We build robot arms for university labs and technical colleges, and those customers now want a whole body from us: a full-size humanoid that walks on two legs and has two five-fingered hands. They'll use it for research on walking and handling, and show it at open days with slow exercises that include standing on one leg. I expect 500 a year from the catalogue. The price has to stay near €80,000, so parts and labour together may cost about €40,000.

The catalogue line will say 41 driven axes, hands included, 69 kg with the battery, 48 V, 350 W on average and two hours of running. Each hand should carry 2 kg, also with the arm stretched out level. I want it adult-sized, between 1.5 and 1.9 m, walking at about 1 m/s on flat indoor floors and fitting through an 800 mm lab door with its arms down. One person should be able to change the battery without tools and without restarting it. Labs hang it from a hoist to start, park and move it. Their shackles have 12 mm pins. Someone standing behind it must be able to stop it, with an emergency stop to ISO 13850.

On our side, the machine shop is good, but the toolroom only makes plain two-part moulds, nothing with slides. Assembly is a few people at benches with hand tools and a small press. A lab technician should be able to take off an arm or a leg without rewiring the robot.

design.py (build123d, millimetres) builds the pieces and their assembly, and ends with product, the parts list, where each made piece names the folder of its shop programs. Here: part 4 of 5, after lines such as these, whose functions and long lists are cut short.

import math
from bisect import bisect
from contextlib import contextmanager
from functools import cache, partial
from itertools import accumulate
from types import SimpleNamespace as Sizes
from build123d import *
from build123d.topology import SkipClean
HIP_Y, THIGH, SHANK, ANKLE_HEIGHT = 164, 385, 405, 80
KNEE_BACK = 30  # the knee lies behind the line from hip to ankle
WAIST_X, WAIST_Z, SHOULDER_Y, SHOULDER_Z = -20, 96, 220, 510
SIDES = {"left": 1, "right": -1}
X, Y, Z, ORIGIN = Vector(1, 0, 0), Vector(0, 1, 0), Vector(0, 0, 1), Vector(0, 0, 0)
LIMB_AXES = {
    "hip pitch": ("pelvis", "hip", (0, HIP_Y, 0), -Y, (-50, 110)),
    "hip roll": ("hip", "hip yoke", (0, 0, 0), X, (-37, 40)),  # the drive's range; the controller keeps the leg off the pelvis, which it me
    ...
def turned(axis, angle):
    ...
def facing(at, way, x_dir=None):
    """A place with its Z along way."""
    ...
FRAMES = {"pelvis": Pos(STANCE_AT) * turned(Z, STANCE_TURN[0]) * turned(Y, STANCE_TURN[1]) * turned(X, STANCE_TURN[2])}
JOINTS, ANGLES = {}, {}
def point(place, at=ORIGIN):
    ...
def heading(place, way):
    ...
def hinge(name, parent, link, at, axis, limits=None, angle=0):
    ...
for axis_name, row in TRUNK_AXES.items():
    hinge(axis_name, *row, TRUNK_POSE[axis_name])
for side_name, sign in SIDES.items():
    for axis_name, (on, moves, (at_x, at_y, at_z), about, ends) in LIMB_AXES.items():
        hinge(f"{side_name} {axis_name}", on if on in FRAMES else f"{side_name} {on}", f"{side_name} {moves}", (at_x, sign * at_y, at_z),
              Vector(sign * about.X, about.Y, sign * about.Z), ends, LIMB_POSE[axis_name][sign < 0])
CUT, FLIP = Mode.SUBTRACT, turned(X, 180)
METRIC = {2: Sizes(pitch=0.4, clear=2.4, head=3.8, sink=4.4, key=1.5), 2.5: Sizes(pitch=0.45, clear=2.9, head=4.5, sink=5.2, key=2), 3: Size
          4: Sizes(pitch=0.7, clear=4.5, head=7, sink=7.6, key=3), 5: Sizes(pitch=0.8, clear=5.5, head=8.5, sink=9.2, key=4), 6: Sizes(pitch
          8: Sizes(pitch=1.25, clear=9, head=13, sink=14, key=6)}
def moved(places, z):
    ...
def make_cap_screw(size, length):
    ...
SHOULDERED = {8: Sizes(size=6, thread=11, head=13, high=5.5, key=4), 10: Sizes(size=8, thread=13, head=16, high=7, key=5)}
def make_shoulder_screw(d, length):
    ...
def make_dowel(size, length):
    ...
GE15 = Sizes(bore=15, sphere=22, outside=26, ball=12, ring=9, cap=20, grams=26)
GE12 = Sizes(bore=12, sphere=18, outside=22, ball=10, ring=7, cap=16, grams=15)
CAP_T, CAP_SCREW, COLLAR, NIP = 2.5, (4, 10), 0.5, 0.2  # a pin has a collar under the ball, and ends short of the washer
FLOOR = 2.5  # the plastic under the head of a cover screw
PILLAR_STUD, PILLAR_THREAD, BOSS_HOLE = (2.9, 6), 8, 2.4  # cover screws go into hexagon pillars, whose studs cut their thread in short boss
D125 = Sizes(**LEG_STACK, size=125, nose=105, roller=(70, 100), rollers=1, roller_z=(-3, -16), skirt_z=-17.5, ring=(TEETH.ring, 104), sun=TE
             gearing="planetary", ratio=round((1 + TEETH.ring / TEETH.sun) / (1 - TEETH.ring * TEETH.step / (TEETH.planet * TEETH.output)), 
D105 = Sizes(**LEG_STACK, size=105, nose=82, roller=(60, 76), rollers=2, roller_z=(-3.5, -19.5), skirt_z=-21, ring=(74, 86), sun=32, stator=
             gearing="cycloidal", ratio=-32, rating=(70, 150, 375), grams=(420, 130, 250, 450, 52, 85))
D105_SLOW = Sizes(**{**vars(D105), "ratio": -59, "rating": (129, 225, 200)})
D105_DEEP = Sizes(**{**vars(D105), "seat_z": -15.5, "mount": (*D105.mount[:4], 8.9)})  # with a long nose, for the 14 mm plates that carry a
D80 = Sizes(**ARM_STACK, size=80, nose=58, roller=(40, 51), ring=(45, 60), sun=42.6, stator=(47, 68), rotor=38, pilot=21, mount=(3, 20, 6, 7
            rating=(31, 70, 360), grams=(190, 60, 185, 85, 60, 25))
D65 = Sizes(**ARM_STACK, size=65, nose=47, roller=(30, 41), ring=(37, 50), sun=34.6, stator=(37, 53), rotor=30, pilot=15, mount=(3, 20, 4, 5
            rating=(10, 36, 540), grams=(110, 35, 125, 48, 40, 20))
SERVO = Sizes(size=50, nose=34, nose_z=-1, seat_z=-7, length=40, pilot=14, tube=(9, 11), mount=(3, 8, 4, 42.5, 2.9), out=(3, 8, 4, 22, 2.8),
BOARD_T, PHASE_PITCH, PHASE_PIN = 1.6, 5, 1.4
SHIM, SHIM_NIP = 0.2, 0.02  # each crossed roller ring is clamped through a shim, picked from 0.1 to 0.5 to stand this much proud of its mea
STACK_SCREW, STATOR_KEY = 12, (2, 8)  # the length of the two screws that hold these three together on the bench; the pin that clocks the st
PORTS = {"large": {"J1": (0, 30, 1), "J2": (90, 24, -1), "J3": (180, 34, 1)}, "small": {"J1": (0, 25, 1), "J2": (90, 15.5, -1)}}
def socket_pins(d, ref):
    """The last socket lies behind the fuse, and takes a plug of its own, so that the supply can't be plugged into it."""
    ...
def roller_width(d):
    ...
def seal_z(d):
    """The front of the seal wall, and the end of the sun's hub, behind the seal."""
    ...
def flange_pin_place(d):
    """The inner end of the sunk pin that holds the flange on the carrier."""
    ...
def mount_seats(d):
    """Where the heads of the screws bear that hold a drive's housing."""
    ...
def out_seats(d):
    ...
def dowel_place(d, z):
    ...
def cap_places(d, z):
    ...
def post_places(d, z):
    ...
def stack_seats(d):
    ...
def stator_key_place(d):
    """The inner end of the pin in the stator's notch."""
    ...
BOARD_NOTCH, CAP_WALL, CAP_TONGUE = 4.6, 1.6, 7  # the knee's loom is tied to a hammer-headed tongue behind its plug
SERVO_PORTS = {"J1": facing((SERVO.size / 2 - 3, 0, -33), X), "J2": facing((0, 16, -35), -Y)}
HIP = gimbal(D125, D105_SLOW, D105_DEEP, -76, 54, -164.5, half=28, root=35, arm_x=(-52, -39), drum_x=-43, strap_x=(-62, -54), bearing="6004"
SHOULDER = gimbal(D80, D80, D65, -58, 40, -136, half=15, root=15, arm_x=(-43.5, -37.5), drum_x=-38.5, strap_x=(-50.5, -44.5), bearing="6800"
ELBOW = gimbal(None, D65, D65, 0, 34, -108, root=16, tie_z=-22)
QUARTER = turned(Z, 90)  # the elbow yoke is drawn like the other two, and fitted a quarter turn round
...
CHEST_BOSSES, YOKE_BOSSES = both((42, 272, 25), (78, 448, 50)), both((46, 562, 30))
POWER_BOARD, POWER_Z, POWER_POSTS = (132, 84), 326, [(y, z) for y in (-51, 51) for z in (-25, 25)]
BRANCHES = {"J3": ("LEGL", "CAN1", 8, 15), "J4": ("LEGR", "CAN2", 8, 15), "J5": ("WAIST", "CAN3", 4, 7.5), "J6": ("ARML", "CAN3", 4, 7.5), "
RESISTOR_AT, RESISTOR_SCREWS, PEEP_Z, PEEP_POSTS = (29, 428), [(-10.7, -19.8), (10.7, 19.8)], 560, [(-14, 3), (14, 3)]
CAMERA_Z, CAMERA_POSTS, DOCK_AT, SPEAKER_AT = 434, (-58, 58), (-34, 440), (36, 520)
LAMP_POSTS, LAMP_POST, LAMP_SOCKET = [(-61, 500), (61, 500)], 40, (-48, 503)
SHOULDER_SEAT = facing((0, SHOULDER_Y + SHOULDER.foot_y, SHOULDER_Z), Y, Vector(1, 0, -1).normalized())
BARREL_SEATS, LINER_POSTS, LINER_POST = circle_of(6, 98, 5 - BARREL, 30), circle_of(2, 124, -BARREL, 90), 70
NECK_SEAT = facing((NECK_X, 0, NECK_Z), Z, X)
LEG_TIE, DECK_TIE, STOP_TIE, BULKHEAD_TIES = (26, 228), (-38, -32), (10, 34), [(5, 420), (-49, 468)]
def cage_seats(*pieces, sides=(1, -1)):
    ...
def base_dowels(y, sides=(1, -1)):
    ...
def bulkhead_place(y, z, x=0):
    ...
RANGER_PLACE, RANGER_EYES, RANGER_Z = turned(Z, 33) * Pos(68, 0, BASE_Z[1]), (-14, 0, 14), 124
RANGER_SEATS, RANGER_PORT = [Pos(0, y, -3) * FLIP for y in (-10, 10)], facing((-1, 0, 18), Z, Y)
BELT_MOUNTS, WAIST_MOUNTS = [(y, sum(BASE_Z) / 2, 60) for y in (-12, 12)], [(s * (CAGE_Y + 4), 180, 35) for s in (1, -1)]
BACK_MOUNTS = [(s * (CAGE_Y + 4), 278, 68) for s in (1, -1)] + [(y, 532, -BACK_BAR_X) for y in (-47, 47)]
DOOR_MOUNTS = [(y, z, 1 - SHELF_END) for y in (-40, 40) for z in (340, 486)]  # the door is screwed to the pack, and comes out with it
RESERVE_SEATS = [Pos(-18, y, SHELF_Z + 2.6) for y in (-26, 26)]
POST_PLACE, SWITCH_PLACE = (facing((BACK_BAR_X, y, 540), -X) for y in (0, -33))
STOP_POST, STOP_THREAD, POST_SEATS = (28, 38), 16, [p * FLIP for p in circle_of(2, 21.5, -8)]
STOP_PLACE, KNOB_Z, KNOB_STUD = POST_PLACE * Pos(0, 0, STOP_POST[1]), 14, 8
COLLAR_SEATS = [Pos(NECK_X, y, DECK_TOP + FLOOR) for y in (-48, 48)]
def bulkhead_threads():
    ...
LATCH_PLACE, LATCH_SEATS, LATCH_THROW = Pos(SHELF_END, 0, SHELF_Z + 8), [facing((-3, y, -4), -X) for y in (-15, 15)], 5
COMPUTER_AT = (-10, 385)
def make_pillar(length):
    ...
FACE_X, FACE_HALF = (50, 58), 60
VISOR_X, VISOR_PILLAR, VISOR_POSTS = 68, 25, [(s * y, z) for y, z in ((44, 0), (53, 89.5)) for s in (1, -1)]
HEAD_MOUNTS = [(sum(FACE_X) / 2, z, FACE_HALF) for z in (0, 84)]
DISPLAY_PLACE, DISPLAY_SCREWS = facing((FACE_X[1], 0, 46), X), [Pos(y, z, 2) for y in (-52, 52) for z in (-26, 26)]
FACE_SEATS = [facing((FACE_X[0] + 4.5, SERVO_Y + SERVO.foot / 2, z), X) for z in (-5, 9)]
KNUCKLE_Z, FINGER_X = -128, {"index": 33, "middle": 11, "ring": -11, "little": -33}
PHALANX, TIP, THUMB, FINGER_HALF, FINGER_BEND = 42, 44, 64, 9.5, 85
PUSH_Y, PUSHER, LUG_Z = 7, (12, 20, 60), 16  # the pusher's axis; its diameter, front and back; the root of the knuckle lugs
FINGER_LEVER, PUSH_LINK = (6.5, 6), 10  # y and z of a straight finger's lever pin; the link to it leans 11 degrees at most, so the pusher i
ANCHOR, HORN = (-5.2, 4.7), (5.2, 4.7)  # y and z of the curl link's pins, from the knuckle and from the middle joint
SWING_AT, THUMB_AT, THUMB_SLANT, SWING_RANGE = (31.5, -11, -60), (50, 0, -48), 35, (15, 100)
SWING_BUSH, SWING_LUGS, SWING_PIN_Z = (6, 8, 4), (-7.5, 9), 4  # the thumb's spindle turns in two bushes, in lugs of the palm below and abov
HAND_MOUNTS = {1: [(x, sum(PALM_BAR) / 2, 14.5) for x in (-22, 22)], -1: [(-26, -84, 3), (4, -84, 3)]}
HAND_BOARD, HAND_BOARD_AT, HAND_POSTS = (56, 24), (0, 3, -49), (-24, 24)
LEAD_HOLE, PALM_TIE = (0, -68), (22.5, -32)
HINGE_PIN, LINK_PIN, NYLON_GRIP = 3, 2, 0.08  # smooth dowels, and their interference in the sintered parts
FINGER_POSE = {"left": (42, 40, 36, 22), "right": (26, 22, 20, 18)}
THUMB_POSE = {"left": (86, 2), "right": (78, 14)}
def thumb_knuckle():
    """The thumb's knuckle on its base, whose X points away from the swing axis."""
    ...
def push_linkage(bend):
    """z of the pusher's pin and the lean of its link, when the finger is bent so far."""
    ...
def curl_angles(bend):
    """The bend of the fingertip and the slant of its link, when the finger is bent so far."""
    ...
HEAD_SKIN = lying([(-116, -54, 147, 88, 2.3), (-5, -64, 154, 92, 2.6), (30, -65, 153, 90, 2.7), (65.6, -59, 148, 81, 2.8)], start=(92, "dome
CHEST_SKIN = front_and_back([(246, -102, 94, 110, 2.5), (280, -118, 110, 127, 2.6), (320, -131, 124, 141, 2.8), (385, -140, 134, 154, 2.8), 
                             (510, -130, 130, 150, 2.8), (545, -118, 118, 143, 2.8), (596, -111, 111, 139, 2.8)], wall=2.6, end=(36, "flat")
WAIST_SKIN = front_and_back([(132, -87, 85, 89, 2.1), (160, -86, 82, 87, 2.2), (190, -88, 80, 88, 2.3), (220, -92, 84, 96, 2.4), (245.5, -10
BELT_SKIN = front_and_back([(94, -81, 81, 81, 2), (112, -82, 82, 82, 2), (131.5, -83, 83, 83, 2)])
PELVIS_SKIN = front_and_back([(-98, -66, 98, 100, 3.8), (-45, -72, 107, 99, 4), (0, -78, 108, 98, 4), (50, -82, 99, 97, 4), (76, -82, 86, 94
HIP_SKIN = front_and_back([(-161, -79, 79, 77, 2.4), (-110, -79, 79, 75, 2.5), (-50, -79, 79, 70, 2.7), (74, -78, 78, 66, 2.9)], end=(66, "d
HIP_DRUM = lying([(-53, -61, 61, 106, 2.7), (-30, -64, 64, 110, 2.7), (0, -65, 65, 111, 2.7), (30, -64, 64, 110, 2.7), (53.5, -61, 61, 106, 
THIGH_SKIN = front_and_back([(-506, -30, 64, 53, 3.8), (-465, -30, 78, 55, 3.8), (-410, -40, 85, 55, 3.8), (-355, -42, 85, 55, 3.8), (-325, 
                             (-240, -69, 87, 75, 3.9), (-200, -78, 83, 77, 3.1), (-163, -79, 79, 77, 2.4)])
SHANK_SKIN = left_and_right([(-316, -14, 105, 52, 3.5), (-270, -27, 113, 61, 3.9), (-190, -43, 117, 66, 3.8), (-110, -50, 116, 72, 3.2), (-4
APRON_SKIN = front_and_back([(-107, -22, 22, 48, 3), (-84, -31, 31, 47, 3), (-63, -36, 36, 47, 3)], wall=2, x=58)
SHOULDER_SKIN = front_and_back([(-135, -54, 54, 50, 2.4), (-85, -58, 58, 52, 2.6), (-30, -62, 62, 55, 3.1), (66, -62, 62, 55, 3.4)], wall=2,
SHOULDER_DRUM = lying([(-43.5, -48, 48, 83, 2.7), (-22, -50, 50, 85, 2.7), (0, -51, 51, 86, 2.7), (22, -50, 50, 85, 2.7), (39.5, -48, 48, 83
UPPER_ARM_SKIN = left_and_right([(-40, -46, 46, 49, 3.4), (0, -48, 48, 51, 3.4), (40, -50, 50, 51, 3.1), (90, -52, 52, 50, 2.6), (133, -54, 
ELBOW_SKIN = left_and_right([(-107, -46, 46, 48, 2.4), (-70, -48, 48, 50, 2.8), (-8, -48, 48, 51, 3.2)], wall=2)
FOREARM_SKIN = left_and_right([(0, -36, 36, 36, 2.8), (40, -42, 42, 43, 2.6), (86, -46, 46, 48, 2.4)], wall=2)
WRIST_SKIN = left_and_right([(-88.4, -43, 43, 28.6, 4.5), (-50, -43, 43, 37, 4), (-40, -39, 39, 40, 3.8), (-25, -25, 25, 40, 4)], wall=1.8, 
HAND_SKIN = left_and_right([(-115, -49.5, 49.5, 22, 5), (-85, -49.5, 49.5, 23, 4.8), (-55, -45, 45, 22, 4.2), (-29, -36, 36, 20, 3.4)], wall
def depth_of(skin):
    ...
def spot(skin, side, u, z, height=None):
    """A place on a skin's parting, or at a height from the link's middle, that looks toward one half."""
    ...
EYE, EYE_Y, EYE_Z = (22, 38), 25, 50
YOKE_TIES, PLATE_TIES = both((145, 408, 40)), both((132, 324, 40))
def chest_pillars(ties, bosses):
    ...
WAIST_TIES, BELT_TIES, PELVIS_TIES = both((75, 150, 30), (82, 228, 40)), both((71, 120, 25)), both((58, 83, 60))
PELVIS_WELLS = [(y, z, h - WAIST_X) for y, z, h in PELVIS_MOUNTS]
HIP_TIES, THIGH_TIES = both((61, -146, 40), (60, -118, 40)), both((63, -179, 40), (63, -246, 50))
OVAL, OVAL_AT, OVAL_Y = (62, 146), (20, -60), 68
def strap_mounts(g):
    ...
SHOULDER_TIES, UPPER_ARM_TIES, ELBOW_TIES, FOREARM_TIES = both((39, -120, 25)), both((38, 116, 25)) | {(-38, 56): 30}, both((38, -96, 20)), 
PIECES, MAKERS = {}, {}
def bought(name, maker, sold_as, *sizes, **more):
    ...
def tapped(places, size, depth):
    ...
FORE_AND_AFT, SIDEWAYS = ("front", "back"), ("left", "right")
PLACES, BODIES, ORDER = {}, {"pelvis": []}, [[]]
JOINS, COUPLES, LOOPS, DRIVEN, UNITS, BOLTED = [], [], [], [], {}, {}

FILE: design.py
def copy_of(piece, link, place=Location()):
    PLACES.setdefault(piece, []).append(FRAMES[link] * place)
    BODIES.setdefault(link, []).append(name := f"{piece}-{len(PLACES[piece])}")
    return name


def step(names, frame, *moves):
    """One step of the order; moves lead from the place outward, in that frame."""
    moves = [Vector(move) for move in moves]
    way = {} if not moves or not ORDER[-1] else {"from": heading(frame, moves[0].normalized()), "travel": moves[0].length} if len(moves) == 1 else {"path": [heading(frame, move) for move in moves]}
    ORDER[-1].append({"put": list(names), **way})


def put(piece, link, *moves, at=Location(), **joins):
    """Places a copy and fits it; the moves are in the piece's own frame, and joins name what it is pressed, glued or soldered to."""
    step([name := copy_of(piece, link, at)], FRAMES[link] * at, *moves)
    JOINS.extend([name, other, how] for how, other in joins.items())
    return name


@contextmanager
def group(name, frame, *moves):
    """What is built aside first and then fitted as one."""
    ORDER.append([])
    yield
    steps = ORDER.pop()
    first = not ORDER[-1]
    ORDER[-1].append({"group": name, "steps": steps})
    step(["@" + name], frame, *(() if first else moves))


def screws(size, length, link, seats, at=Location()):
    # they go in with medium thread locker, which is not listed as a join
    piece = bought(f"Screw M{size}x{length}", make_cap_screw, f"ISO4762 M{size}x{length}", size, length, finish="blackened steel")
    ways = {}
    for seat in seats:
        ways.setdefault(tuple(round(v, 3) + 0.0 for v in heading(seat, Z)), []).append(name := copy_of(piece, link, at * seat))
    for way, names in ways.items():
        step(names, FRAMES[link] * at, Vector(way) * (length + 60))
    return name


def pair(pieces, links, places, frame, *moves):
    """The fixed and the moving part of a bought unit, which go in together."""
    step(names := [copy_of(*each) for each in zip(pieces, links, places)], frame, *moves)
    return names


def seen_from(link, other, place):
    """A place on the other link, in the frame of this one."""
    return FRAMES[link].inverse() * FRAMES[other] * place


def bearing(name, link, place, inner_link, seat, move=Z * 60):
    """The ball bearings have rubber seals on both sides, and C3 clearance for their tight seats."""
    outer, inner = pair([f"{name} outer ring", f"{name} inner ring"], [link, inner_link], [place, seen_from(inner_link, link, place)], FRAMES[link] * place, move)
    JOINS.append([outer, seat, "press"])
    return inner


def gear_names(d):
    names = {"planetary": ("Ring gear", "Planet carrier", "Sun gear"), "cycloidal": ("Pin ring", "Cycloid carrier", "Eccentric"), "strain wave": ("Circular spline", "Flexspline", "Wave generator")}
    return [f"{name} {d.size}" + " slow" * (d is D105_SLOW) for name in names[d.gearing]]


def rate(joint, d, by):
    rated, peak, speed = d.rating
    DRIVEN.append({"joint": joint, "by": by, "rated": rated, "peak": peak, "speed": speed, "brake": False})


def fit_drive(joint, d, link, seat, out_link, hub, *moves, turns=None, driver=None):
    """Builds a drive, with its housing at seat on link and its output at hub on out_link, and screws it in. turns: the crank's joint, where a rod leads on to the joint."""
    n, rotor_link, turns, far = d.size, f"{joint} rotor", turns or joint, Z * -110
    ring_name, carrier_name, sun_name = gear_names(d)
    hinge(rotor_link, link, rotor_link, seat.position, Vector(heading(seat, Z)))
    spin, frame, wall_place = seen_from(rotor_link, link, seat), FRAMES[link] * seat, seat * Pos(0, 0, seal_z(d)[0]) * FLIP
    with group(f"{joint} drive", frame, *moves):
        put(f"Front plate {n}" + " deep" * (d is D105_DEEP), link, at=seat)
        for k in range(1, d.rollers + 1):
            pair([f"Crossed roller outer ring {n}", f"Crossed roller inner ring {n}"], [link, out_link], moved([seat, hub], d.roller_z[0] - k * roller_width(d)), frame, far)
        pair([f"Outer shim {n}", f"Inner shim {n}"], [link, out_link], moved([seat, hub], d.roller_z[1] - SHIM), frame, far)
        _, carrier = pair([ring_name, carrier_name], [link, out_link], [seat, hub], frame, far)
        flange = put(f"Output flange {n}", out_link, -far, at=hub)
        JOINS.append([put(grooved_pin(*d.dowel), out_link, Z * 30, at=hub * flange_pin_place(d), press=flange), carrier, "press"])
        bearing(f"Bearing {d.bearing}", out_link, hub * Pos(0, 0, d.carrier_z), rotor_link, carrier, far)
        tube = put(f"Cable tube {d.stack}", out_link, -far, at=hub, press=carrier)
        with group(f"{joint} motor", frame, far):
            housing = put(f"Housing {n}", link, at=seat)
            wall = put(f"Seal wall {n}", link, -far, at=wall_place, glue=housing)
            put(f"Shaft seal {d.stack}", link, far, at=wall_place, press=wall)
            put(grooved_pin(*STATOR_KEY), link, Z * 30, at=seat * stator_key_place(d), press=housing)
            stator = put(f"Stator {n}", link, far, at=seat, glue=housing)
            with group(f"{joint} rotor set", frame, far):
                race = bearing(f"Bearing {d.bearing}", link, seat * Pos(0, 0, d.shield_z[0]), rotor_link, put(f"End shield {n}", link, at=seat))
                with group(f"{joint} shaft", frame, -far):
                    shaft = put(f"Rotor shaft {n}", rotor_link, at=spin, press=race)
                    rotor = put(f"Rotor {n}", rotor_link, far, at=spin, glue=shaft)
                put(f"Rotor encoder ring {d.stack}", rotor_link, far, at=spin, press=shaft)
            screws(d.cap_screw[0], 8, link, [p * FLIP for p in cap_places(d, d.shield_z[1])[::2]], seat)
            sun = put(sun_name, rotor_link, -far, at=spin, press=shaft)  # the press backs the shaft's far end
        screws(d.cap_screw[0], STACK_SCREW, link, stack_seats(d), seat)
        put(f"Output encoder ring {d.stack}", out_link, far, at=hub * Pos(0, 0, d.board_z + 2), press=tube)
        board = put(f"Driver board {driver or d.stack}", link, Z * 40, at=seat * Pos(0, 0, d.board_z) * FLIP, solder=stator)
        screws(2.5, 8, link, [p * FLIP for p in post_places(d, d.board_z - BOARD_T)[::2]], seat)
        cap = put(f"Drive cap {n}", link, Z * 40, at=seat * Pos(0, 0, d.shield_z[1]) * FLIP)
        closed = screws(*d.cap_screw, link, [p * FLIP for p in cap_places(d, d.shield_z[1] - FLOOR)[1::2]], seat)
    last = screws(*d.mount[:2], link, mount_seats(d), seat)
    put(grooved_pin(*d.dowel), out_link, Z * 30, at=hub * dowel_place(d, d.joint_z), press=flange)
    sense = round(Vector(JOINTS[turns]["axis"]).dot(Vector(JOINTS[rotor_link]["axis"]))) * (1 if JOINTS[turns]["on"] == link else -1)
    COUPLES.append({"follows": rotor_link, "drive": turns, "ratio": sense * d.ratio, "between": [sun, carrier], "unit": True})
    rate(joint, d, [stator, rotor])
    UNITS[joint] = Sizes(d=d, frame=frame, hub=FRAMES[out_link] * hub, board=board, cap=cap, closed=closed, wired=last)


def fit_servo(joint, link, seat, out_link, hub, *moves):
    case, output = pair(["Servo case", "Servo output"], [link, out_link], [seat, hub], FRAMES[link] * seat, *moves)
    rate(joint, SERVO, [case, output])
    UNITS[joint] = Sizes(d=SERVO, frame=FRAMES[link] * seat, hub=FRAMES[out_link] * hub, case=case, wired=screws(*SERVO.mount[:2], link, mount_seats(SERVO), seat))


def bolt_on(piece, d, link, hub, at=Location()):
    """Fits a bracket over a drive's pilot and dowel, and screws it to the output."""
    name = put(piece, link, Vector(heading(hub, Z)) * 150, at=at)
    BOLTED[link] = screws(*d.out[:2], link, out_seats(d), at * hub)
    return name


def grooved_pin(size, length):
    # its three swaged ridges, which bite into a hole of its own size, are not drawn
    return bought(f"Grooved pin {size}x{length}", make_dowel, f"grooved pin {size} x {length}, steel", size, length, finish="steel", grams=round(0.0062 * size ** 2 * length, 2))


def copies(piece):
    shape = MAKERS[piece]()
    return [Compound.cast(shape.wrapped.Moved(place.wrapped)) for place in PLACES[piece]]


def dowel(size, length):
    return bought(f"Dowel {size}x{length}", make_dowel, f"ISO2338 {size}x{length}", size, length, finish="steel")


def shoulder_screws(d, length, link, seats, at=Location()):
    m = SHOULDERED[d]
    piece = bought(f"Shoulder screw {d}x{length}", make_shoulder_screw, f"shoulder screw ISO 7379, {d} x {length}, M{m.size}", d, length, finish="blackened steel", grams=round(0.02 * d ** 3),
                   threads=[{"male": True, "d": m.size, "pitch": METRIC[m.size].pitch, "from": [0, 0, -length], "to": [0, 0, -length - m.thread]}])
    return [put(piece, link, Z * 70, at=at * seat) for seat in seats][-1]


def ball_joint(j, link, place, pin_link, eye):
    ring, _ = pair([f"Joint ring {j.bore}", f"Joint ball {j.bore}"], [link, pin_link], [place, seen_from(pin_link, link, place)], FRAMES[link] * place, Z * 40)
    JOINS.append([ring, eye, "press"])


def end_washer(j, link, place):
    put(f"End washer {j.cap}", link, Z * 40, at=place * Pos(0, 0, COLLAR + j.ball))
    put("Countersunk screw", link, Z * 70, at=place * Pos(0, 0, COLLAR + j.ball + CAP_T))


def fit_pelvis():
    with group("waist", FRAMES["torso"]):
        put("Torso base", "torso")
        fit_drive("waist", D105_DEEP, "torso", WAIST_SEAT, "pelvis", WAIST_HUB, Z * -120)
        unit("Range sensor", "torso", RANGER_PLACE, RANGER_SEATS)
    bolt_on("Pelvis deck", D105, "pelvis", WAIST_HUB)
    for (side, s), way in zip(SIDES.items(), BOTH_WAYS):
        with group(f"{side} pelvis side", FRAMES["pelvis"] * way, Y * 150):
            put("Pelvis side", "pelvis", at=way)
            fit_drive(f"{side} hip pitch", D125, "pelvis", way * PELVIS_SEAT, f"{side} hip", handed(s) * HIP.pitch_hub, Z * -120)
        screws(5, 16, "pelvis", BRIDGE_SEATS[:3], way)
    put("Pelvis tie", "pelvis", Z * -60)
    screws(5, 16, "pelvis", [way * seat for way in BOTH_WAYS for seat in BRIDGE_SEATS[3:]])


def handed(s):
    """The gimbal brackets of the right side are those of the left, turned over."""
    return Location() if s > 0 else FLIP


def fit_gimbal(g, drum, side, name, twist_joint, next_link, next_hub):
    link, yoke_link, way, title = f"{side} {name}", f"{side} {name} yoke", handed(SIDES[side]), name.capitalize()
    bracket = bolt_on(f"{title} bracket", g.pitch, link, g.pitch_hub, way)
    fit_drive(f"{link} roll", g.roll, link, way * g.roll_seat, yoke_link, g.roll_hub, Z * (g.roll.seat_z - 2.2), Y * 150 * SIDES[side])
    fit_cover(f"{title} drum", link, drum, 1, drum_mounts(g), way)
    bearing(f"Bearing {g.bearing}", link, facing((g.arm_x[0], 0, 0), X), yoke_link, bracket, Z * -60)
    with group(yoke_link, FRAMES[yoke_link], X * 200):
        yoke = put(f"{title} yoke", yoke_link)
        fit_drive(twist_joint, g.twist, yoke_link, g.twist_seat, next_link, next_hub, Z * (g.twist.seat_z - 5), X * -150)
    UNITS[twist_joint].wired = screws(*g.roll.out[:2], yoke_link, out_seats(g.roll), g.roll_hub)
    for place in moved(strap_dowels(g), g.strap_pin[0] - g.strap_pin[1]):
        put(dowel(*g.strap_pin), yoke_link, Z * 40, at=place, press=yoke)
    put(f"{title} strap", yoke_link, X * -80)
    screws(*g.strap_screw, yoke_link, strap_seats(g))
    return yoke


def crank_and_rod(joint, link, drive, pin, span, j, pin_y):
    """A parallelogram: the crank turns with the joint, and the rod stays parallel to the link."""
    axis, angle = LIMB_AXES[joint.split(" ", 1)[1]][3], ANGLES[joint]
    hinge(f"{joint} crank", link, f"{joint} crank", (drive[0], 0, drive[1]), axis, angle=angle)
    hinge(f"{joint} rod", f"{joint} crank", f"{joint} rod", (pin[0], 0, pin[1]), axis, angle=-angle)
    rod = FRAMES[f"{joint} rod"]
    LOOPS.append({"between": [f"{joint} rod", JOINTS[joint]["moves"]], "at": point(rod, (span[0], pin_y + COLLAR + j.ball / 2, span[1])), "axis": heading(rod, Y)})
    return f"{joint} crank"


def fit_rod(piece, joint, span, j, pin_y, *moves):
    link = f"{joint} rod"
    with group(link, FRAMES[link], *moves):
        rod = put(piece, link)
        ball_joint(j, link, on_lever((0, 0)), f"{joint} crank", rod)
        ball_joint(j, link, on_lever(span, pin_y), JOINTS[joint]["moves"], rod)


def fit_fork_leg(side, way):
    shank = f"{side} shank"
    with group(f"{side} fork leg {BOTH_WAYS.index(way) + 1}", FRAMES[shank] * way, Y * 60):
        ball_joint(GE15, shank, AT_ANKLE * way * TRUNNIONS[0], f"{side} ankle", put("Ankle fork leg", shank, at=AT_ANKLE * way))
    shoulder_screws(*FITTED, shank, FORK_SEATS, AT_ANKLE * way)


def fit_leg(side):
    thigh, shank, ankle, foot = (f"{side} {link}" for link in ("thigh", "shank", "ankle", "foot"))
    yoke = fit_gimbal(HIP, HIP_DRUM, side, "hip", f"{side} hip yaw", thigh, THIGH_HUB)
    bolt_on("Thigh head", D105, thigh, THIGH_HUB)
    crank_link = crank_and_rod(f"{side} knee", thigh, KNEE_DRIVE, KNEE_LEVER, KNEE_SPAN, GE15, PIN_Y)
    with group(thigh, FRAMES[thigh], Z * -80):
        thigh_frame = put("Thigh frame", thigh)
        knee_bearing = lambda s: bearing("Knee bearing", thigh, facing((-KNEE_BACK, s * KNEE_RACE_Y, -THIGH), Y * s), shank, thigh_frame)
        races = [knee_bearing(1)]
        put("Knee spacer", shank, Z * 60, at=facing(ORIGIN, -Y))
        races.append(knee_bearing(-1))
        fit_drive(f"{side} knee", D125, thigh, KNEE_SEAT, crank_link, crank_hub(KNEE_LEVER), Z * -120, turns=crank_link)
        bolt_on("Knee crank", D125, crank_link, crank_hub(KNEE_LEVER))
    UNITS[f"{side} knee"].wired = shoulder_screws(*FITTED, thigh, LUG_SEATS)
    ankle_crank_link = crank_and_rod(f"{side} ankle pitch", shank, ANKLE_DRIVE, ANKLE_LEVER, ANKLE_SPAN, GE12, LEVER_Y)
    with group(shank, FRAMES[shank], Z * -150):
        shank_frame, cheeks = put("Shank frame", shank), []
        fit_drive(f"{side} ankle pitch", D105, shank, ANKLE_SEAT, ankle_crank_link, crank_hub(ANKLE_LEVER), Z * -120, turns=ankle_crank_link, driver="ankle")
        bolt_on("Ankle crank", D105, ankle_crank_link, crank_hub(ANKLE_LEVER))
        for piece, s in (("Knee lever cheek", 1), ("Knee cheek", -1)):
            with group(f"{side} {piece.lower()}", FRAMES[shank], Y * 60 * s):
                cheeks.append(put(piece, shank))
                put("Thrust washer", shank, Z * 30, at=facing((0, s * CRANK_Y, 0), -Y * s), glue=cheeks[-1])
        shoulder_screws(*FITTED, shank, cheek_seats(1) + cheek_seats(-1))
    shaft = put("Knee shaft", shank, Z * 100, at=facing(ORIGIN, -Y))
    JOINS.extend([shaft, other, "press"] for other in races + cheeks)
    put("Set screw", shank, Z * 60, at=SHAFT_LOCK)
    fit_rod("Knee link", f"{side} knee", KNEE_SPAN, GE15, PIN_Y, Y * 60)
    for link in (crank_link, shank):
        end_washer(GE15, link, on_lever(KNEE_LEVER))
    fit_fork_leg(side, BOTH_WAYS[0])
    with group(ankle, FRAMES[shank], Y * -20, Z * -150):
        put("Ankle cradle", ankle)
        fit_drive(f"{side} ankle roll", D80, ankle, ROLL_SEAT, foot, ROLL_HUB, Z * (D80.seat_z - 2.2), X * 120)
        bolt_on("Heel upright", D80, foot, ROLL_HUB)
        with group(f"{side} instep", FRAMES[foot], Z * -60):
            instep = put("Instep upright", foot)
            put("Pivot bush", foot, Z * -40, at=facing((INSTEP_X, 0, 0), X), press=instep)
        shoulder_screws(*ROLL_PIVOT, ankle, [facing((CRADLE_X - PIVOT_SUNK + ROLL_PIVOT[1], 0, 0), X)])
    fit_fork_leg(side, BOTH_WAYS[1])
    for place in TRUNNIONS:
        end_washer(GE15, ankle, place)
    fit_rod("Ankle rod", f"{side} ankle pitch", ANKLE_SPAN, GE12, LEVER_Y, Y * 14, X * 120)
    end_washer(GE12, ankle_crank_link, on_lever(ANKLE_LEVER))
    put("Shim ring", ankle, X * 60, at=ROD_FOOT)
    put("Rod pin", ankle, Z * -70, at=ROD_FOOT)
    end_washer(GE12, ankle, ROD_FOOT)
    plate = put("Foot plate", foot, Z * -40)
    UNITS[f"{side} ankle roll"].wired = screws(5, 12, foot, UPRIGHT_SEATS)
    return Sizes(yoke=yoke, thigh=thigh_frame, shank=shank_frame, plate=plate)


def unit(piece, link, place, seats, size=3, length=8, move=Z * 60):
    name = put(piece, link, move, at=place)
    screws(size, length, link, seats, place)
    return name


def computer_place(s):
    return facing((COMPUTER_AT[0], s * (CAGE_Y + CAGE_T), COMPUTER_AT[1]), Y * s, X)


def shoulder_seat(s):
    return SHOULDER_SEAT if s > 0 else Pos(0, 0, SHOULDER_Z) * turned(Vector(1, 0, -1), 180) * Pos(0, 0, -SHOULDER_Z) * SHOULDER_SEAT


IMU_PLACE = facing((0, CAGE_Y, IMU_SCREWS[0][1]), -Y, X)
POWER_PLACE, CAMERA_PLACE, PEEP_PLACE = bulkhead_place(0, POWER_Z, 8), bulkhead_place(0, CAMERA_Z, 35), bulkhead_place(0, PEEP_Z, 35)


def fit_torso():
    link, frame, posts = "torso", FRAMES["torso"], bulkhead_threads()
    with group("cage", frame, Z * 150):
        put("Battery shelf", link)
        put("Reserve pack", link, Z * -60)
        screws(4, 12, link, RESERVE_SEATS)
        put("Torso side", link, Y * 60)
        unit("Inertial unit", link, IMU_PLACE, [Pos(x, 0, 2) for x, _ in IMU_SCREWS])
        put("Torso side", link, Y * -60, at=Pos(0, -2 * CAGE_Y - CAGE_T, 0))
        screws(4, 16, link, cage_seats("shelf"))
        with group("back bar", frame, X * -60):
            put("Back bar", link)
            unit("Stop post", link, POST_PLACE, POST_SEATS, length=16)
        with group("neck deck", frame, Z * 80):
            put("Neck deck", link)
            fit_servo("neck yaw", link, NECK_SEAT, "neck", NECK_WAY * NECK_POST.hub, Z * -60)
        screws(4, 16, link, cage_seats("bar", "deck"))
        put("Stop button", link, Z * 60, at=STOP_PLACE)
        put("Main switch", link, Z * 60, at=SWITCH_PLACE)
        put("Bulkhead", link, X * 60)
        screws(4, 12, link, [bulkhead_place(*p) for p in BULKHEAD_SCREWS])
    for place in base_dowels(CAGE_Y + CAGE_T - BASE_DOWEL[1]):
        put(dowel(*BASE_DOWEL), link, Z * 40, at=place, press="Torso base-1")
    screws(4, 16, link, cage_seats("base"))
    for (side, s), computer in zip(SIDES.items(), ("Motion computer", "Perception computer")):
        unit(computer, link, computer_place(s), [Pos(x - COMPUTER_AT[0], z - COMPUTER_AT[1], 2) for x, z in COMPUTER_SCREWS])
        with group(f"{side} barrel", frame * shoulder_seat(s), Z * 80):
            put("Shoulder barrel", link, at=shoulder_seat(s))
            fit_drive(f"{side} shoulder pitch", D80, link, shoulder_seat(s), f"{side} shoulder", handed(s) * SHOULDER.pitch_hub, Z * -150)
        screws(4, 12, link, BARREL_SEATS, shoulder_seat(s))
    for length, spots in ((8, posts["power"]), (35, posts["camera"] + posts["peep"]), (LAMP_POST, posts["lamp"])):
        step([copy_of(f"Standoff M3x{length}", link, bulkhead_place(*p)) for p in spots], frame, X * 40)
    unit("Power board", link, POWER_PLACE, [Pos(y, z, BOARD_T) for y, z in POWER_POSTS])
    unit("Battery dock", link, bulkhead_place(*DOCK_AT), [Pos(y, 0, 4) for y in (-14, 14)])
    unit("Speaker", link, bulkhead_place(*SPEAKER_AT), [Pos(0, z, 4) for z in (-25, 25)])
    unit("Lamp", link, bulkhead_place(0, 0, LAMP_POST), [Pos(*at, BOARD_T) for at in LAMP_POSTS])
    unit("Brake resistor", link, bulkhead_place(*RESISTOR_AT), [Pos(*p, 2.5) for p in RESISTOR_SCREWS])
    unit("Chest camera", link, PEEP_PLACE, [Pos(*p, 2) for p in PEEP_POSTS])
    unit("Depth camera", link, CAMERA_PLACE, [Pos(0, z, 2) for z in CAMERA_POSTS])
    for s in SIDES.values():
        step([copy_of(f"Standoff M3x{LINER_POST}", link, shoulder_seat(s) * p) for p in LINER_POSTS], frame, Y * 120 * s)
        unit("Armhole liner", link, shoulder_seat(s), moved(LINER_POSTS, LINER_POST + FLOOR), move=Z * 100)


def fit_post(piece, p, link, joint, out_link, hub, at=Location()):
    bolt_on(piece, plain_hub(p.above), link, p.hub, at)
    if p.below is SERVO:
        put("Standoff M3x35", link, Z * 40, at=at * TIE_POST * QUARTER)
        fit_servo(joint, link, at * p.seat, out_link, hub, Z * -80)
    else:
        fit_drive(joint, p.below, link, at * p.seat, out_link, hub, Z * -120)


def fit_head():
    fit_post("Neck bracket", NECK_POST, "neck", "neck pitch", "head", CROSS_HUB, NECK_WAY)
    put("Collar", "torso", Z * 200)
    screws(3, 8, "torso", COLLAR_SEATS)
    bolt_on("Head frame", SERVO, "head", CROSS_HUB)
    put("Face plate", "head", X * 60)
    screws(3, 10, "head", FACE_SEATS)
    unit("Face display", "head", DISPLAY_PLACE, DISPLAY_SCREWS)
    visor = on_pillars("Visor", "head", X * 80, [(facing((VISOR_X, y, z), X), VISOR_PILLAR) for y, z in VISOR_POSTS])
    screws(3, 25, "head", [facing((FACE_X[0], y, z), -X) for y, z in VISOR_POSTS])
    for word, s in SIDES.items():
        fit_cover(f"Head shell {word}", "head", HEAD_SKIN, s, HEAD_MOUNTS)
    for y in (-EYE_Y, EYE_Y):
        put("Eye lens", "head", X * 20, at=Pos(0, y, 0), glue=visor)


def fit_arm(side):
    upper, yoke, forearm, wrist, hand = (f"{side} {link}" for link in ("upper arm", "elbow yoke", "forearm", "wrist", "hand"))
    fit_gimbal(SHOULDER, SHOULDER_DRUM, side, "shoulder", f"{side} arm twist", upper, UPPER_POST.hub)
    fit_post("Upper arm frame", UPPER_POST, upper, f"{side} elbow", yoke, QUARTER * ELBOW.roll_hub)
    with group(yoke, FRAMES[yoke], Y * 150):
        put("Elbow yoke", yoke, at=QUARTER)
        fit_drive(f"{side} forearm twist", D65, yoke, QUARTER * ELBOW.twist_seat, forearm, FORE_POST.hub, Z * -120, driver="forearm")
    UNITS[f"{side} forearm twist"].wired = screws(*D65.out[:2], yoke, out_seats(D65), QUARTER * ELBOW.roll_hub)
    fit_post("Forearm frame", FORE_POST, forearm, f"{side} wrist pitch", wrist, CROSS_HUB)
    bolt_on("Wrist link", SERVO, wrist, CROSS_HUB)
    fit_servo(f"{side} wrist bend", wrist, BEND_SEAT, hand, BEND_HUB, Z * -80)

def finger_joints(finger, link, knuckle, bend):
    """A finger's hinge, the slide of its pusher and the link between them."""
    frame, (travel, lean) = FRAMES[link] * knuckle, push_linkage(bend)
    FRAMES[finger], FRAMES[rod := f"{finger} pusher"] = frame * turned(-X, bend), frame * Pos(0, PUSH_Y, travel)
    ANGLES[finger] = bend
    JOINTS[finger] = {"name": finger, "type": "hinge", "on": link, "moves": finger, "at": point(frame), "axis": heading(frame, -X), "range": [-bend, FINGER_BEND - bend]}
    JOINTS[rod] = {"name": rod, "type": "slide", "on": link, "moves": rod, "at": point(FRAMES[rod]), "axis": heading(frame, Z), "range": [round(push_linkage(end)[0] - travel, 3) for end in (FINGER_BEND, 0)]}
    hinge(push := f"{finger} push link", finger, push, (0, *FINGER_LEVER), X, angle=bend + lean)
    LOOPS.append({"between": [push, rod], "at": point(FRAMES[rod]), "axis": heading(frame, X)})


def fit_pusher(finger, link, knuckle, root, seat):
    """Pins a lead-screw pusher to a finger's root; it is bonded into its seat as the two go in."""
    case_at, rod = knuckle * Pos(0, PUSH_Y, 0), f"{finger} pusher"
    put("Push link", f"{finger} push link", Z * 30)
    put(dowel(LINK_PIN, 12), finger, Z * -30, at=facing((-6, *FINGER_LEVER), X), press=root)
    by = pair(["Pusher case", "Pusher rod"], [link, rod], [case_at, Location()], FRAMES[rod], Z * 40)
    put(dowel(LINK_PIN, 4), rod, Z * -30, at=facing((-2, 0, 0), X), press=by[1])
    JOINS.append([by[0], seat, "glue"])
    DRIVEN.append({"joint": finger, "by": by, "rated": 0.5, "peak": 0.9, "speed": 120})
    UNITS[finger] = Sizes(case=by[0], frame=FRAMES[link] * case_at * Pos(0, 0, PUSHER[2]))


def fit_thumb(side, palm):
    hand, s, base, thumb = f"{side} hand", SIDES[side], f"{side} thumb base", f"{side} thumb"
    (swing, bend), at = THUMB_POSE[side], Vector(SWING_AT[0], s * SWING_AT[1], SWING_AT[2])
    hinge(f"{side} thumb swing", hand, base, at, Z * -s, SWING_RANGE, swing)
    finger_joints(thumb, base, thumb_knuckle(), bend)
    for lug in SWING_LUGS:
        put("Thumb bush", hand, Z * math.copysign(6, lug), Y * -30 * s, at=Pos(at + Z * lug), press=palm)
    with group(base, FRAMES[base], X * 60):
        thumb_base = put("Thumb base", base)
        with group(thumb, FRAMES[base] * thumb_knuckle(), Z * -80):
            fit_pusher(thumb, base, thumb_knuckle(), put("Thumb", thumb), thumb_base)
        put(dowel(HINGE_PIN, 20), base, Z * 40, at=thumb_knuckle() * facing((-10 * s, 0, 0), X * s), press=thumb_base)
    put("Thumb spindle", base, Z * -100)
    put(dowel(LINK_PIN, 12), base, Z * 40, at=facing((0, -6 * s, SWING_PIN_Z), Y * s), press=thumb_base)
    by = pair(["Swing motor", "Swing shaft"], [hand, base], [Pos(at), Location()], FRAMES[hand], Z * -90)
    JOINS.append([by[0], palm, "glue"])
    DRIVEN.append({"joint": f"{side} thumb swing", "by": by, "rated": 0.3, "peak": 0.6, "speed": 180})
    UNITS[base] = Sizes(case=by[0], frame=FRAMES[hand] * facing(at + Vector(-4.8, 0, -14), -X))


def hand_board_place(s):
    return facing((HAND_BOARD_AT[0], s * HAND_BOARD_AT[1], HAND_BOARD_AT[2]), Y * s, X * -s)


def fit_hand(side):
    hand, s, base = f"{side} hand", SIDES[side], f"{side} thumb base"
    way = BOTH_WAYS[s < 0]
    fit_cover("Wrist cover left", f"{side} wrist", WRIST_SKIN, 1, WRIST_MOUNTS[1])
    palm = put(f"{side.capitalize()} palm frame", hand, X * 3, Z * -80)
    screws(*SERVO.out[:2], hand, out_seats(SERVO), BEND_HUB)
    UNITS[hand] = Sizes(board=unit("Hand board", hand, hand_board_place(s), [Pos(u, 0, BOARD_T) for u in HAND_POSTS], 2.5, 8))
    fit_thumb(side, palm)
    for (name, x), bend in zip(FINGER_X.items(), FINGER_POSE[side]):
        finger, knuckle, (curl, slant) = f"{side} {name}", Pos(x, 0, KNUCKLE_Z) * way, curl_angles(bend)
        finger_joints(finger, hand, knuckle, bend)
        hinge(tip := f"{finger} tip", finger, tip, (0, 0, -PHALANX), -X, angle=curl)
        hinge(link := f"{finger} link", hand, link, (knuckle * Pos(0, *ANCHOR)).position, X * -s, angle=slant)
        LOOPS.append({"between": [link, tip], "at": point(FRAMES[tip], (0, *HORN)), "axis": heading(FRAMES[tip], X)})
        with group(finger, FRAMES[hand], Z * -90):
            fingertip = put("Fingertip", tip)
            put("Curl link", link, Z * 60)
            put(dowel(LINK_PIN, 10), tip, Z * -30, at=facing((-5, *HORN), X), press=fingertip)
            phalanx = put("Phalanx", finger, Y * 60)
            put(dowel(HINGE_PIN, 18), finger, Z * -30, at=facing((-9, 0, -PHALANX), X), press=phalanx)
            fit_pusher(finger, hand, knuckle, phalanx, palm)
    for size, (y, z) in ((HINGE_PIN, (0, 0)), (LINK_PIN, ANCHOR)):
        for x in sorted(FINGER_X.values(), key=abs):
            end = math.copysign(1, x)
            UNITS[hand].wired = put(dowel(size, 20), hand, Z * 60, at=facing((x - 10 * end, s * y, KNUCKLE_Z + z), X * end), press=palm)


def on_pillars(piece, link, move, pillars):
    """Fits a cover into whose bosses the pillars, each a place and a length, have been screwed on the bench."""
    d, stud = PILLAR_STUD
    with group(f"{link}: {piece.lower()}", FRAMES[link], move):
        name, names = put(piece, link), []
        for place, length in pillars:
            names.append(copy_of(bought(f"Pillar M3x{length}", make_pillar, f"aluminium hexagon spacer M3 x {length}, with thread-forming stud {d}", length, finish="aluminium", grams=round(0.058 * length, 1),
                                        threads=[{"male": True, "d": d, "pitch": -1.1, "from": [0, 0, length], "to": [0, 0, length + stud]}, *tapped([FLIP], 3, PILLAR_THREAD)]), link, place))
        step(names, FRAMES[link] * place, Z * -120)
    return name


def fit_cover(piece, link, skin, side, mounts, at=Location(), pillars=None):
    move = skin.at.z_dir * side * (depth_of(skin) + 15)
    name = on_pillars(piece, link, move, [(spot(skin, side, *p), length) for p, length in pillars.items()]) if pillars else put(piece, link, move, at=at)
    if mounts:
        screws(3, 8, link, moved([spot(skin, side, *p) for p in mounts], FLOOR), at)
    return name


def tie_screws(link, skin, side, ties):
    screws(3, 8, link, moved([spot(skin, side, *p) for p in ties], FLOOR))


def fit_clamshell(name, link, skin, ties, mounts, front_mounts=()):
    back, words = (-1, ("back", "front")) if skin.at.z_dir.X else (1, SIDEWAYS)
    fit_cover(f"{name} {words[0]}", link, skin, back, mounts)
    front = fit_cover(f"{name} {words[1]}", link, skin, -back, front_mounts, pillars=ties)
    tie_screws(link, skin, back, ties)
    return front


def cover_trunk():
    fit_clamshell("Pelvis shell", "pelvis", PELVIS_SKIN, PELVIS_TIES, PELVIS_WELLS, [BRIDGE_NOSE])
    fit_clamshell("Belt shell", "torso", BELT_SKIN, BELT_TIES, BELT_MOUNTS)
    fronts = []
    for piece, ties, bosses in (("Chest plate", PLATE_TIES, CHEST_BOSSES), ("Chest yoke", YOKE_TIES, YOKE_BOSSES)):
        fronts.append(fit_cover(piece, "torso", CHEST_SKIN, 1, (), pillars=chest_pillars(ties, bosses)))
        screws(3, 10, "torso", [facing((CAGE_X, y, z), -X) for y, z in bosses])
    put("Light guide", "torso", X * 40, glue=fronts[0])
    put("Camera window", "torso", X * 40, glue=fronts[0])
    fit_clamshell("Waist shell", "torso", WAIST_SKIN, WAIST_TIES, WAIST_MOUNTS)
    fit_cover("Back cover", "torso", CHEST_SKIN, -1, BACK_MOUNTS)
    tie_screws("torso", CHEST_SKIN, -1, YOKE_TIES | PLATE_TIES)
    put("Stop knob", "torso", Z * 40, at=STOP_PLACE * Pos(0, 0, KNOB_Z))


def fit_battery():
    _, bolt = pair(["Latch case", "Latch bolt"], ["torso"] * 2, [LATCH_PLACE] * 2, FRAMES["torso"], X * -60)
    screws(3, 10, "torso", LATCH_SEATS, LATCH_PLACE)
    with group("battery", FRAMES["torso"], X * -260):
        put("Battery", "torso")
        fit_cover("Battery door", "torso", CHEST_SKIN, -1, DOOR_MOUNTS)
    ORDER[-1][-1]["aside"] = {bolt: heading(FRAMES["torso"], Z * -(LATCH_THROW + 0.5))}


def cover_leg(side, plate):
    shank, foot = f"{side} shank", f"{side} foot"
    fit_clamshell(f"{side.capitalize()} hip cover", f"{side} hip yoke", HIP_SKIN, HIP_TIES, strap_mounts(HIP))
    fit_cover("Knee apron", shank, APRON_SKIN, 1, APRON_MOUNTS)
    put("Knee bumper", f"{side} thigh", X * 30, glue=fit_clamshell("Thigh cover", f"{side} thigh", THIGH_SKIN, THIGH_TIES, THIGH_MOUNTS))
    for (word, s), way in zip(SIDES.items(), BOTH_WAYS):
        at = Pos(OVAL_AT[0], 0, 0) * way
        oval = put("Shank plate", shank, Y * 30, at=at, glue=fit_cover(f"Shank cover {word}", shank, SHANK_SKIN, s, SHANK_MOUNTS))
        put("Knee disc", shank, Y * 30, at=at, glue=oval)
    for piece, bosses, pillar, x in (("Toe cap", TOE_BOSSES, TOE_PILLAR, 200), ("Heel cap", HEEL_BOSSES, HEEL_PILLAR, -200)):
        on_pillars(piece, foot, X * x, [(Pos(u, v, PLATE_Z[1]), pillar) for u, v in bosses])
        screws(3, 8, foot, [facing((u, v, PLATE_Z[1] - FLOOR), -Z) for u, v in bosses])
    put("Sole", foot, Z * -60, glue=plate)


def cover_arm(side):
    front = fit_clamshell("Shoulder cover", f"{side} shoulder yoke", SHOULDER_SKIN, SHOULDER_TIES, strap_mounts(SHOULDER))
    put("Shoulder ring", f"{side} shoulder yoke", X * 20, glue=front)
    fit_clamshell("Upper arm cover", f"{side} upper arm", UPPER_ARM_SKIN, UPPER_ARM_TIES, UPPER_POST.mounts)
    fit_clamshell("Elbow cover", f"{side} elbow yoke", ELBOW_SKIN, ELBOW_TIES, ELBOW_MOUNTS)
    fit_clamshell("Forearm cover", f"{side} forearm", FOREARM_SKIN, FOREARM_TIES, FORE_POST.mounts)


def cover_hand(side):
    put("Wrist cap", f"{side} wrist", X * 20, glue=fit_cover("Wrist cover right", f"{side} wrist", WRIST_SKIN, -1, WRIST_MOUNTS[-1]))
    for word, half in (("back", 1), ("palm", -1)):
        put(f"{side.capitalize()} hand {word}", f"{side} hand", Y * 19 * half * SIDES[side], X * -120)
        screws(3, 8 if half > 0 else 6, f"{side} hand", moved([spot(HAND_SKIN, half * SIDES[side], *p) for p in HAND_MOUNTS[half]], FLOOR))


# ---------------------------------------------------------------- wiring
# PACK, 48 V, 30 A, and 70 A for seconds: from the battery's dock to the power board. The dock stands off centre, so the battery goes in one way only.
# RESERVE, 33 V, 12 A: nine cells, which even when full stay under the 39 V of an empty battery, so their diodes conduct only while it is out. A charger on the power board keeps them at 37 V.
# DRIVE, 48 V: PACK behind two transistor stages in series, each held on by one contact of the stop button. The board reports an open contact on the bus at once, the robot crouches,
# and 1.5 s later each stage's own timer cuts the drives. A stop from the radio handset comes over the bus and starts the same timers. There are no brakes.
# Braking current goes back into the battery; above 57 V a chopper leads it into the brake resistor, in pulses of 12 A and 20 W in the mean. A slow 4 A fuse opens if the chopper fails closed,
# and the resistor has a thermal fuse of its own. A thermistor watches the stop stages.
# Blade fuses in holders, which pass twice their rating for a second: each leg 15 A on 3 x AWG20, waist and each arm 7.5 A on AWG18, neck 2 A on AWG24. The drivers hold each branch, and their sum, under these.
# Where a chain thins, its driver board has a fuse: 10 A on 2 x AWG20 below the knee, 5 A to the ankle roll and on the arms' AWG22, 2 A to the wrist. The hand boards have 1 A, each finger 0.75 A, the lamp 0.5 A.
# Each branch runs with its CAN pair from driver board to driver board, through the hollow shafts. A board feeds its own motor through three pins and reads both its encoder rings.
# A bus ends in 120 ohms: on the hand board, or on the ankle roll driver, whose solder bridge is closed. Every run that carries a bus is twisted.
# +12V, 5 A: from the power board to both computers with their fans, to the lamp and to the stop circuit. The main switch turns it off, and the drives with it; the stop button doesn't.
# +12V, 2.5 A: from each hand board to its six finger drives, with one data wire. The inertial unit, the cameras, the range sensor and the speaker hang on the computers.
HARNESSES = []
CONTACT_AMPS = 8.5  # the Micro-Fit contact for AWG18
BUS = ("CANH", "AWG26 yellow silicone", 0.1), ("CANL", "AWG26 green silicone", 0.1)
# pins of plus, minus and the bus pair
PINS = {"2x4": ((1, 2, 3), (5, 6, 7), (4, 8)), "2x3": ((1, 2), (4, 5), (3, 6)), "2x2": ((1,), (3,), (2, 4)), "row": ((1,), (2,), (3, 4))}


def plug(copy, by, place, **more):
    return {"on": copy, "by": by, "at": point(place), "out": heading(place, Z), "row": heading(place, X), **more}


def port(joint, ref, **more):
    """A drive's socket: its end of a harness, its pins, and its names for supply and bus."""
    drive = UNITS[joint]
    if drive.d is SERVO:
        return plug(drive.case, "Nano-Fit 2x2", drive.frame * SERVO_PORTS[ref], **more), PINS["2x2"], "+48V", "CAN"
    return {"board": drive.board, "ref": ref, "keyed": "label", **more}, PINS[f"2x{socket_pins(drive.d, ref) // 2}"], "OUT" if ref == max(PORTS[drive.d.stack]) else "+48V", "CAN"


def power(ref):
    return {"board": "Power board-1", "ref": ref, "keyed": "label"}


def branch(ref, **more):
    rail, bus, pins, _ = BRANCHES[ref]
    return {**power(ref), **more}, PINS[f"2x{pins // 2}"], rail, bus


def way(frame, *spots):
    return [point(frame, spot) for spot in spots]


def tie(copy, frame, at, along, **more):
    return [{"tie": copy, "at": point(frame, at), "along": heading(frame, along), **more}]


def tape(copy, frame, at, along):
    return [{"by": "tape", "on": copy, "at": point(frame, at), "along": heading(frame, along)}]


def harness(name, after, start, end, route, cover=None, dressed=False, fork=None, **conductors):
    """One run from plug to plug; its free lengths between the ties stand in CUTS. A dressed one is bent by hand as far as its first tie; a fork leads from the last tie to a third end."""
    cuts = iter(CUTS.get(name) or CUTS[name.split(" ", 1)[1]])
    holds, run = {}, ["a", next(cuts)]
    for item in route:
        if isinstance(item, dict):
            holds[label := f"t{len(holds) + 1}"] = item
        run += [label, next(cuts)] if isinstance(item, dict) else [item]
    run.append("b")
    covered = {"cover": cover} if cover else {}
    runs = [{"via": run, **covered}]
    if dressed:
        split = run.index("t1" if holds else "b")
        runs = [{"via": run[:split + 1], "dressed": True, **covered}, {"via": run[split:], **covered}][:1 + bool(holds)]
    ends = {"a": start, "b": end}
    if fork:
        *spots, ends["c"] = fork
        runs.append([label, next(cuts), *spots, "c"])
    HARNESSES.append({"name": name.capitalize(), "after": after, "ends": ends, "holds": holds, "runs": runs, **conductors})


def wires(*rows, to="b"):
    return [[net, f"a.{a}", f"{to}.{b}", size, amps] for net, a, b, size, amps in rows]


def loom(name, after, start, end, gauge, amps, route, dressed=False):
    """Supply and bus from one socket to the next, with as many supply wires as the smaller plug takes."""
    (a, pins_a, rail_a, bus_a), (b, pins_b, rail_b, bus_b) = start, end
    net = lambda first, second: first if first == second else f"{first}>{second}"
    count = min(len(pins_a[0]), len(pins_b[0]))
    used = [plus[:count] + minus[:count] + bus for plus, minus, bus in (pins_a, pins_b)]
    kinds = [(net(rail_a, rail_b), f"AWG{gauge} red silicone", amps)] * count + [("GND", f"AWG{gauge} black silicone", amps)] * count
    kinds += [(net(bus_a + line[-1], bus_b + line[-1]), *rest) for line, *rest in BUS]
    harness(name, after, a, b, route, "twisted", dressed, wires=wires(*[(n, p, q, size, load) for (n, size, load), p, q in zip(kinds, *used)]))


def hollow(joint):
    drive = UNITS[joint]
    return way(drive.frame, (0, 0, 18 - drive.d.length), (0, 0, -6))


def chain(joint, onward, gauge, amps, route, laid=None, **far):
    """Through one drive's hollow shaft, which its plug passes, to the next drive. It goes into a built drive on the bench, and the limb parts at its far plug."""
    bench = {} if UNITS[joint].d is SERVO else {"after": UNITS[joint].closed}
    loom(f"{onward} loom", laid or UNITS[onward].wired, port(joint, "J2", **bench), port(onward, "J1", **far), gauge, amps, hollow(joint) + route)


def down_the_yoke(g, copy, frame):
    plug_z, x = g.twist_z + g.twist.length - 6, g.roll_x + (6.2 if g is HIP else 5)
    return way(frame, (x - 1.5, 0, -0.4 * g.roll.pilot)) + tie(copy, frame, (x, 0, g.tie_z), -Z) + way(frame, (x - 1, 0, plug_z + 12))


def wire_gimbal(g, side, name, twist_joint, gauge, amps):
    link, yoke = f"{side} {name}", f"{side} {name} yoke"
    s, frame, standing = SIDES[side], FRAMES[link], 3.2 if g is HIP else 1.9
    # A bow ahead of the tie shares the twist. Behind the tie is the slack that lets the roll drive be plugged as it is offered up.
    bow = [(0, -61, 10), (-8, -54, 32), (-24, -48, 34), (-35, -46, 18)] if g is HIP else [(0, -46, 6), (-6, -41, 22), (-20, -36, 29), (-33, -32, 18)]
    slack = [(-35, -47, -16), (-28, -55, -24), (-20, -60, -13)] if g is HIP else [(-35, -33, -14), (-28, -40, -21), (-21, -46, -10)]
    bow, slack = (way(frame, *[(x, s * y, z) for x, y, z in spots]) for spots in (bow, slack))
    chain(f"{link} pitch", f"{link} roll", gauge, amps, bow + tie(part_of(link, f"{name.capitalize()} bracket"), frame, (g.arm_x[1] + standing, s * g.tie_y, 0), -Z) + slack, BOLTED[link])
    chain(f"{link} roll", twist_joint, gauge, amps, down_the_yoke(g, part_of(yoke, f"{name.capitalize()} yoke"), FRAMES[yoke]))


def part_of(link, piece):
    return next(name for name in BODIES[link] if name.rpartition("-")[0] == piece)


def post_tie(link, at=Location()):
    return tie(part_of(link, "Standoff M3x35"), FRAMES[link] * at, (0, -8, TIE_POST.position.Z), -Z)


def wire_leg(side):
    s, torso, thigh, shank, knee = SIDES[side], FRAMES["torso"], FRAMES[f"{side} thigh"], FRAMES[f"{side} shank"], UNITS[f"{side} knee"]
    # Both leg looms are threaded through the waist drive on the bench, and stay with it. Each hip drive is plugged as it is offered up to the pelvis.
    loom(f"{side} leg loom", UNITS["waist"].wired, branch("J3" if s > 0 else "J4", fitted_in_place=True, after="Depth camera-1"), port(f"{side} hip pitch", "J1", after=UNITS[f"{side} hip pitch"].wired), 20, 5,
         way(torso, (101, s * 24, 293), (99, s * 24, 277), (70, s * 28, 250), (46, s * 52, 229)) + tie(f"Torso side-{1 + (s < 0)}", torso, (LEG_TIE[0], s * (CAGE_Y - 3.2), LEG_TIE[1]), -X)
         + way(torso, (6, s * 30, 222), (0, s * 8, 195), (0, s * 3.3, 160), (0, s * 3.3, 105), (8, s * 8, 70)), dressed=True)
    wire_gimbal(HIP, side, "hip", f"{side} hip yaw", 20, 5)
    chain(f"{side} hip yaw", f"{side} knee", 20, 5, way(thigh, (0, -10, THIGH_TOP + 3), (0, -26, THIGH_TOP + 1), (5, -41, THIGH_TOP - 1))
          + tie(knee.cap, knee.frame, (D125.size / 2 - CAP_TONGUE / 2, 0, D125.board_z - 4.4), -X, after=knee.wired), BOLTED[f"{side} thigh"], after=knee.wired)
    loom(f"{side} ankle pitch loom", UNITS[f"{side} ankle roll"].wired, port(f"{side} knee", "J3"), port(f"{side} ankle pitch", "J1"), 20, 5,
         way(thigh, (-6, -44, -335), (-22, -43, -380)) + tie(part_of(f"{side} shank", "Knee cheek"), shank, (CHEEK_TIE[0], -PIN_Y - 2.7, CHEEK_TIE[1]), -Z) + way(shank, (22, -42, -92)))
    loom(f"{side} ankle roll loom", UNITS[f"{side} ankle roll"].wired, port(f"{side} ankle pitch", "J3"), port(f"{side} ankle roll", "J1"), 18, 4,
         way(shank, (20, -40, -232), (6, -28, -245)) + tie(part_of(f"{side} shank", "Shank frame"), shank, (9.5, -10, -282), -Z) + way(shank, (14, -12, -330)))


def wire_arm(side):
    s, torso, upper, yoke = SIDES[side], FRAMES["torso"], f"{side} upper arm", f"{side} elbow yoke"
    loom(f"{side} arm loom", "Depth camera-1", branch("J6" if s > 0 else "J7", amps=CONTACT_AMPS), port(f"{side} shoulder pitch", "J1", amps=CONTACT_AMPS), 18, 5,
         way(torso, (102, s * 58, 318), (102, s * 74, 322), (76, s * 78, 338), (59, s * 68, 372), (56, s * 66.5, 420)) + tape(f"Torso side-{1 + (s < 0)}", torso, (54, s * (CAGE_Y + CAGE_T + 2.4), 440), Z) + way(torso, (52, s * 84, 462)), dressed=True)
    wire_gimbal(SHOULDER, side, "shoulder", f"{side} arm twist", 22, 4.5)
    chain(f"{side} arm twist", f"{side} elbow", 22, 4, tie(part_of(upper, "Upper arm frame"), FRAMES[upper], (0, ELBOW.roll_x + D65.seat_z - 2, POST_TIE), -Z) + way(FRAMES[upper], (0, 0, 62)))
    chain(f"{side} elbow", f"{side} forearm twist", 22, 3, down_the_yoke(ELBOW, part_of(yoke, "Elbow yoke"), FRAMES[yoke] * QUARTER))
    chain(f"{side} forearm twist", f"{side} wrist pitch", 24, 1.5, post_tie(f"{side} forearm"))
    wrist, hand = f"{side} wrist", f"{side} hand"
    chain(f"{wrist} pitch", f"{wrist} bend", 24, 1, way(FRAMES[wrist], (-2, 30, -6)) + tie(part_of(wrist, "Wrist link"), FRAMES[wrist], (WRIST_TIE[0], SERVO_Y + SERVO.foot + 1.8, WRIST_TIE[1]), (-0.28, 0, -0.96))
          + way(FRAMES[wrist], (-12, 33, -38)))
    loom(f"{hand} loom", UNITS[hand].wired, port(f"{side} wrist bend", "J2"), ({"board": UNITS[hand].board, "ref": "J1"}, PINS["row"], "+48V", "CAN"), 26, 0.6,
         hollow(f"{side} wrist bend") + way(FRAMES[hand], (27, 0, -6)) + tie(f"{side.capitalize()} palm frame-1", FRAMES[hand], (BEND_X + SERVO.foot + 1.7, s * 6, PALM_TIE[1]), -Z)
         + way(FRAMES[hand], (24, s * 13, -41), (12, s * 16, -38)))


def wire_hand(side):
    s, hand, base = SIDES[side], f"{side} hand", f"{side} thumb base"
    frame, refs = FRAMES[hand], ["J2", "J3", "J4", "J5"][::s] + ["J6", "J7"][::s]
    routes = {f"{side} {name}": way(frame, (x * 0.85, s * 14, -64)) for name, x in FINGER_X.items()}
    routes[f"{side} thumb"] = way(frame, (32, s * -12, -43), (31, s * 2, -43), (22, s * 14, -46))
    routes[base] = way(frame, (16, s * -9, -72), (LEAD_HOLE[0], s * -1.5, LEAD_HOLE[1]), (0, s * 12, -62), (-6, s * 16, -48))
    for (name, route), ref in zip(routes.items(), refs):
        harness(f"{name} lead", UNITS[hand].wired, plug(UNITS[name].case, "lead", UNITS[name].frame, pitch=0.9), {"board": UNITS[hand].board, "ref": ref, "keyed": "label"}, route,
                wires=wires((f"+12V>OUT{ref[1]}", 1, 1, "AWG30 red silicone", 0.3), ("GND", 2, 2, "AWG30 black silicone", 0.3), ("DATA", 3, 3, "AWG30 white silicone", 0.01)))


def signals(*nets):
    return wires(*[(net, k, k, f"AWG26 {colour} silicone", 0.2) for k, (net, colour) in enumerate(zip(nets, ("yellow", "green", "white", "blue")), 1)])
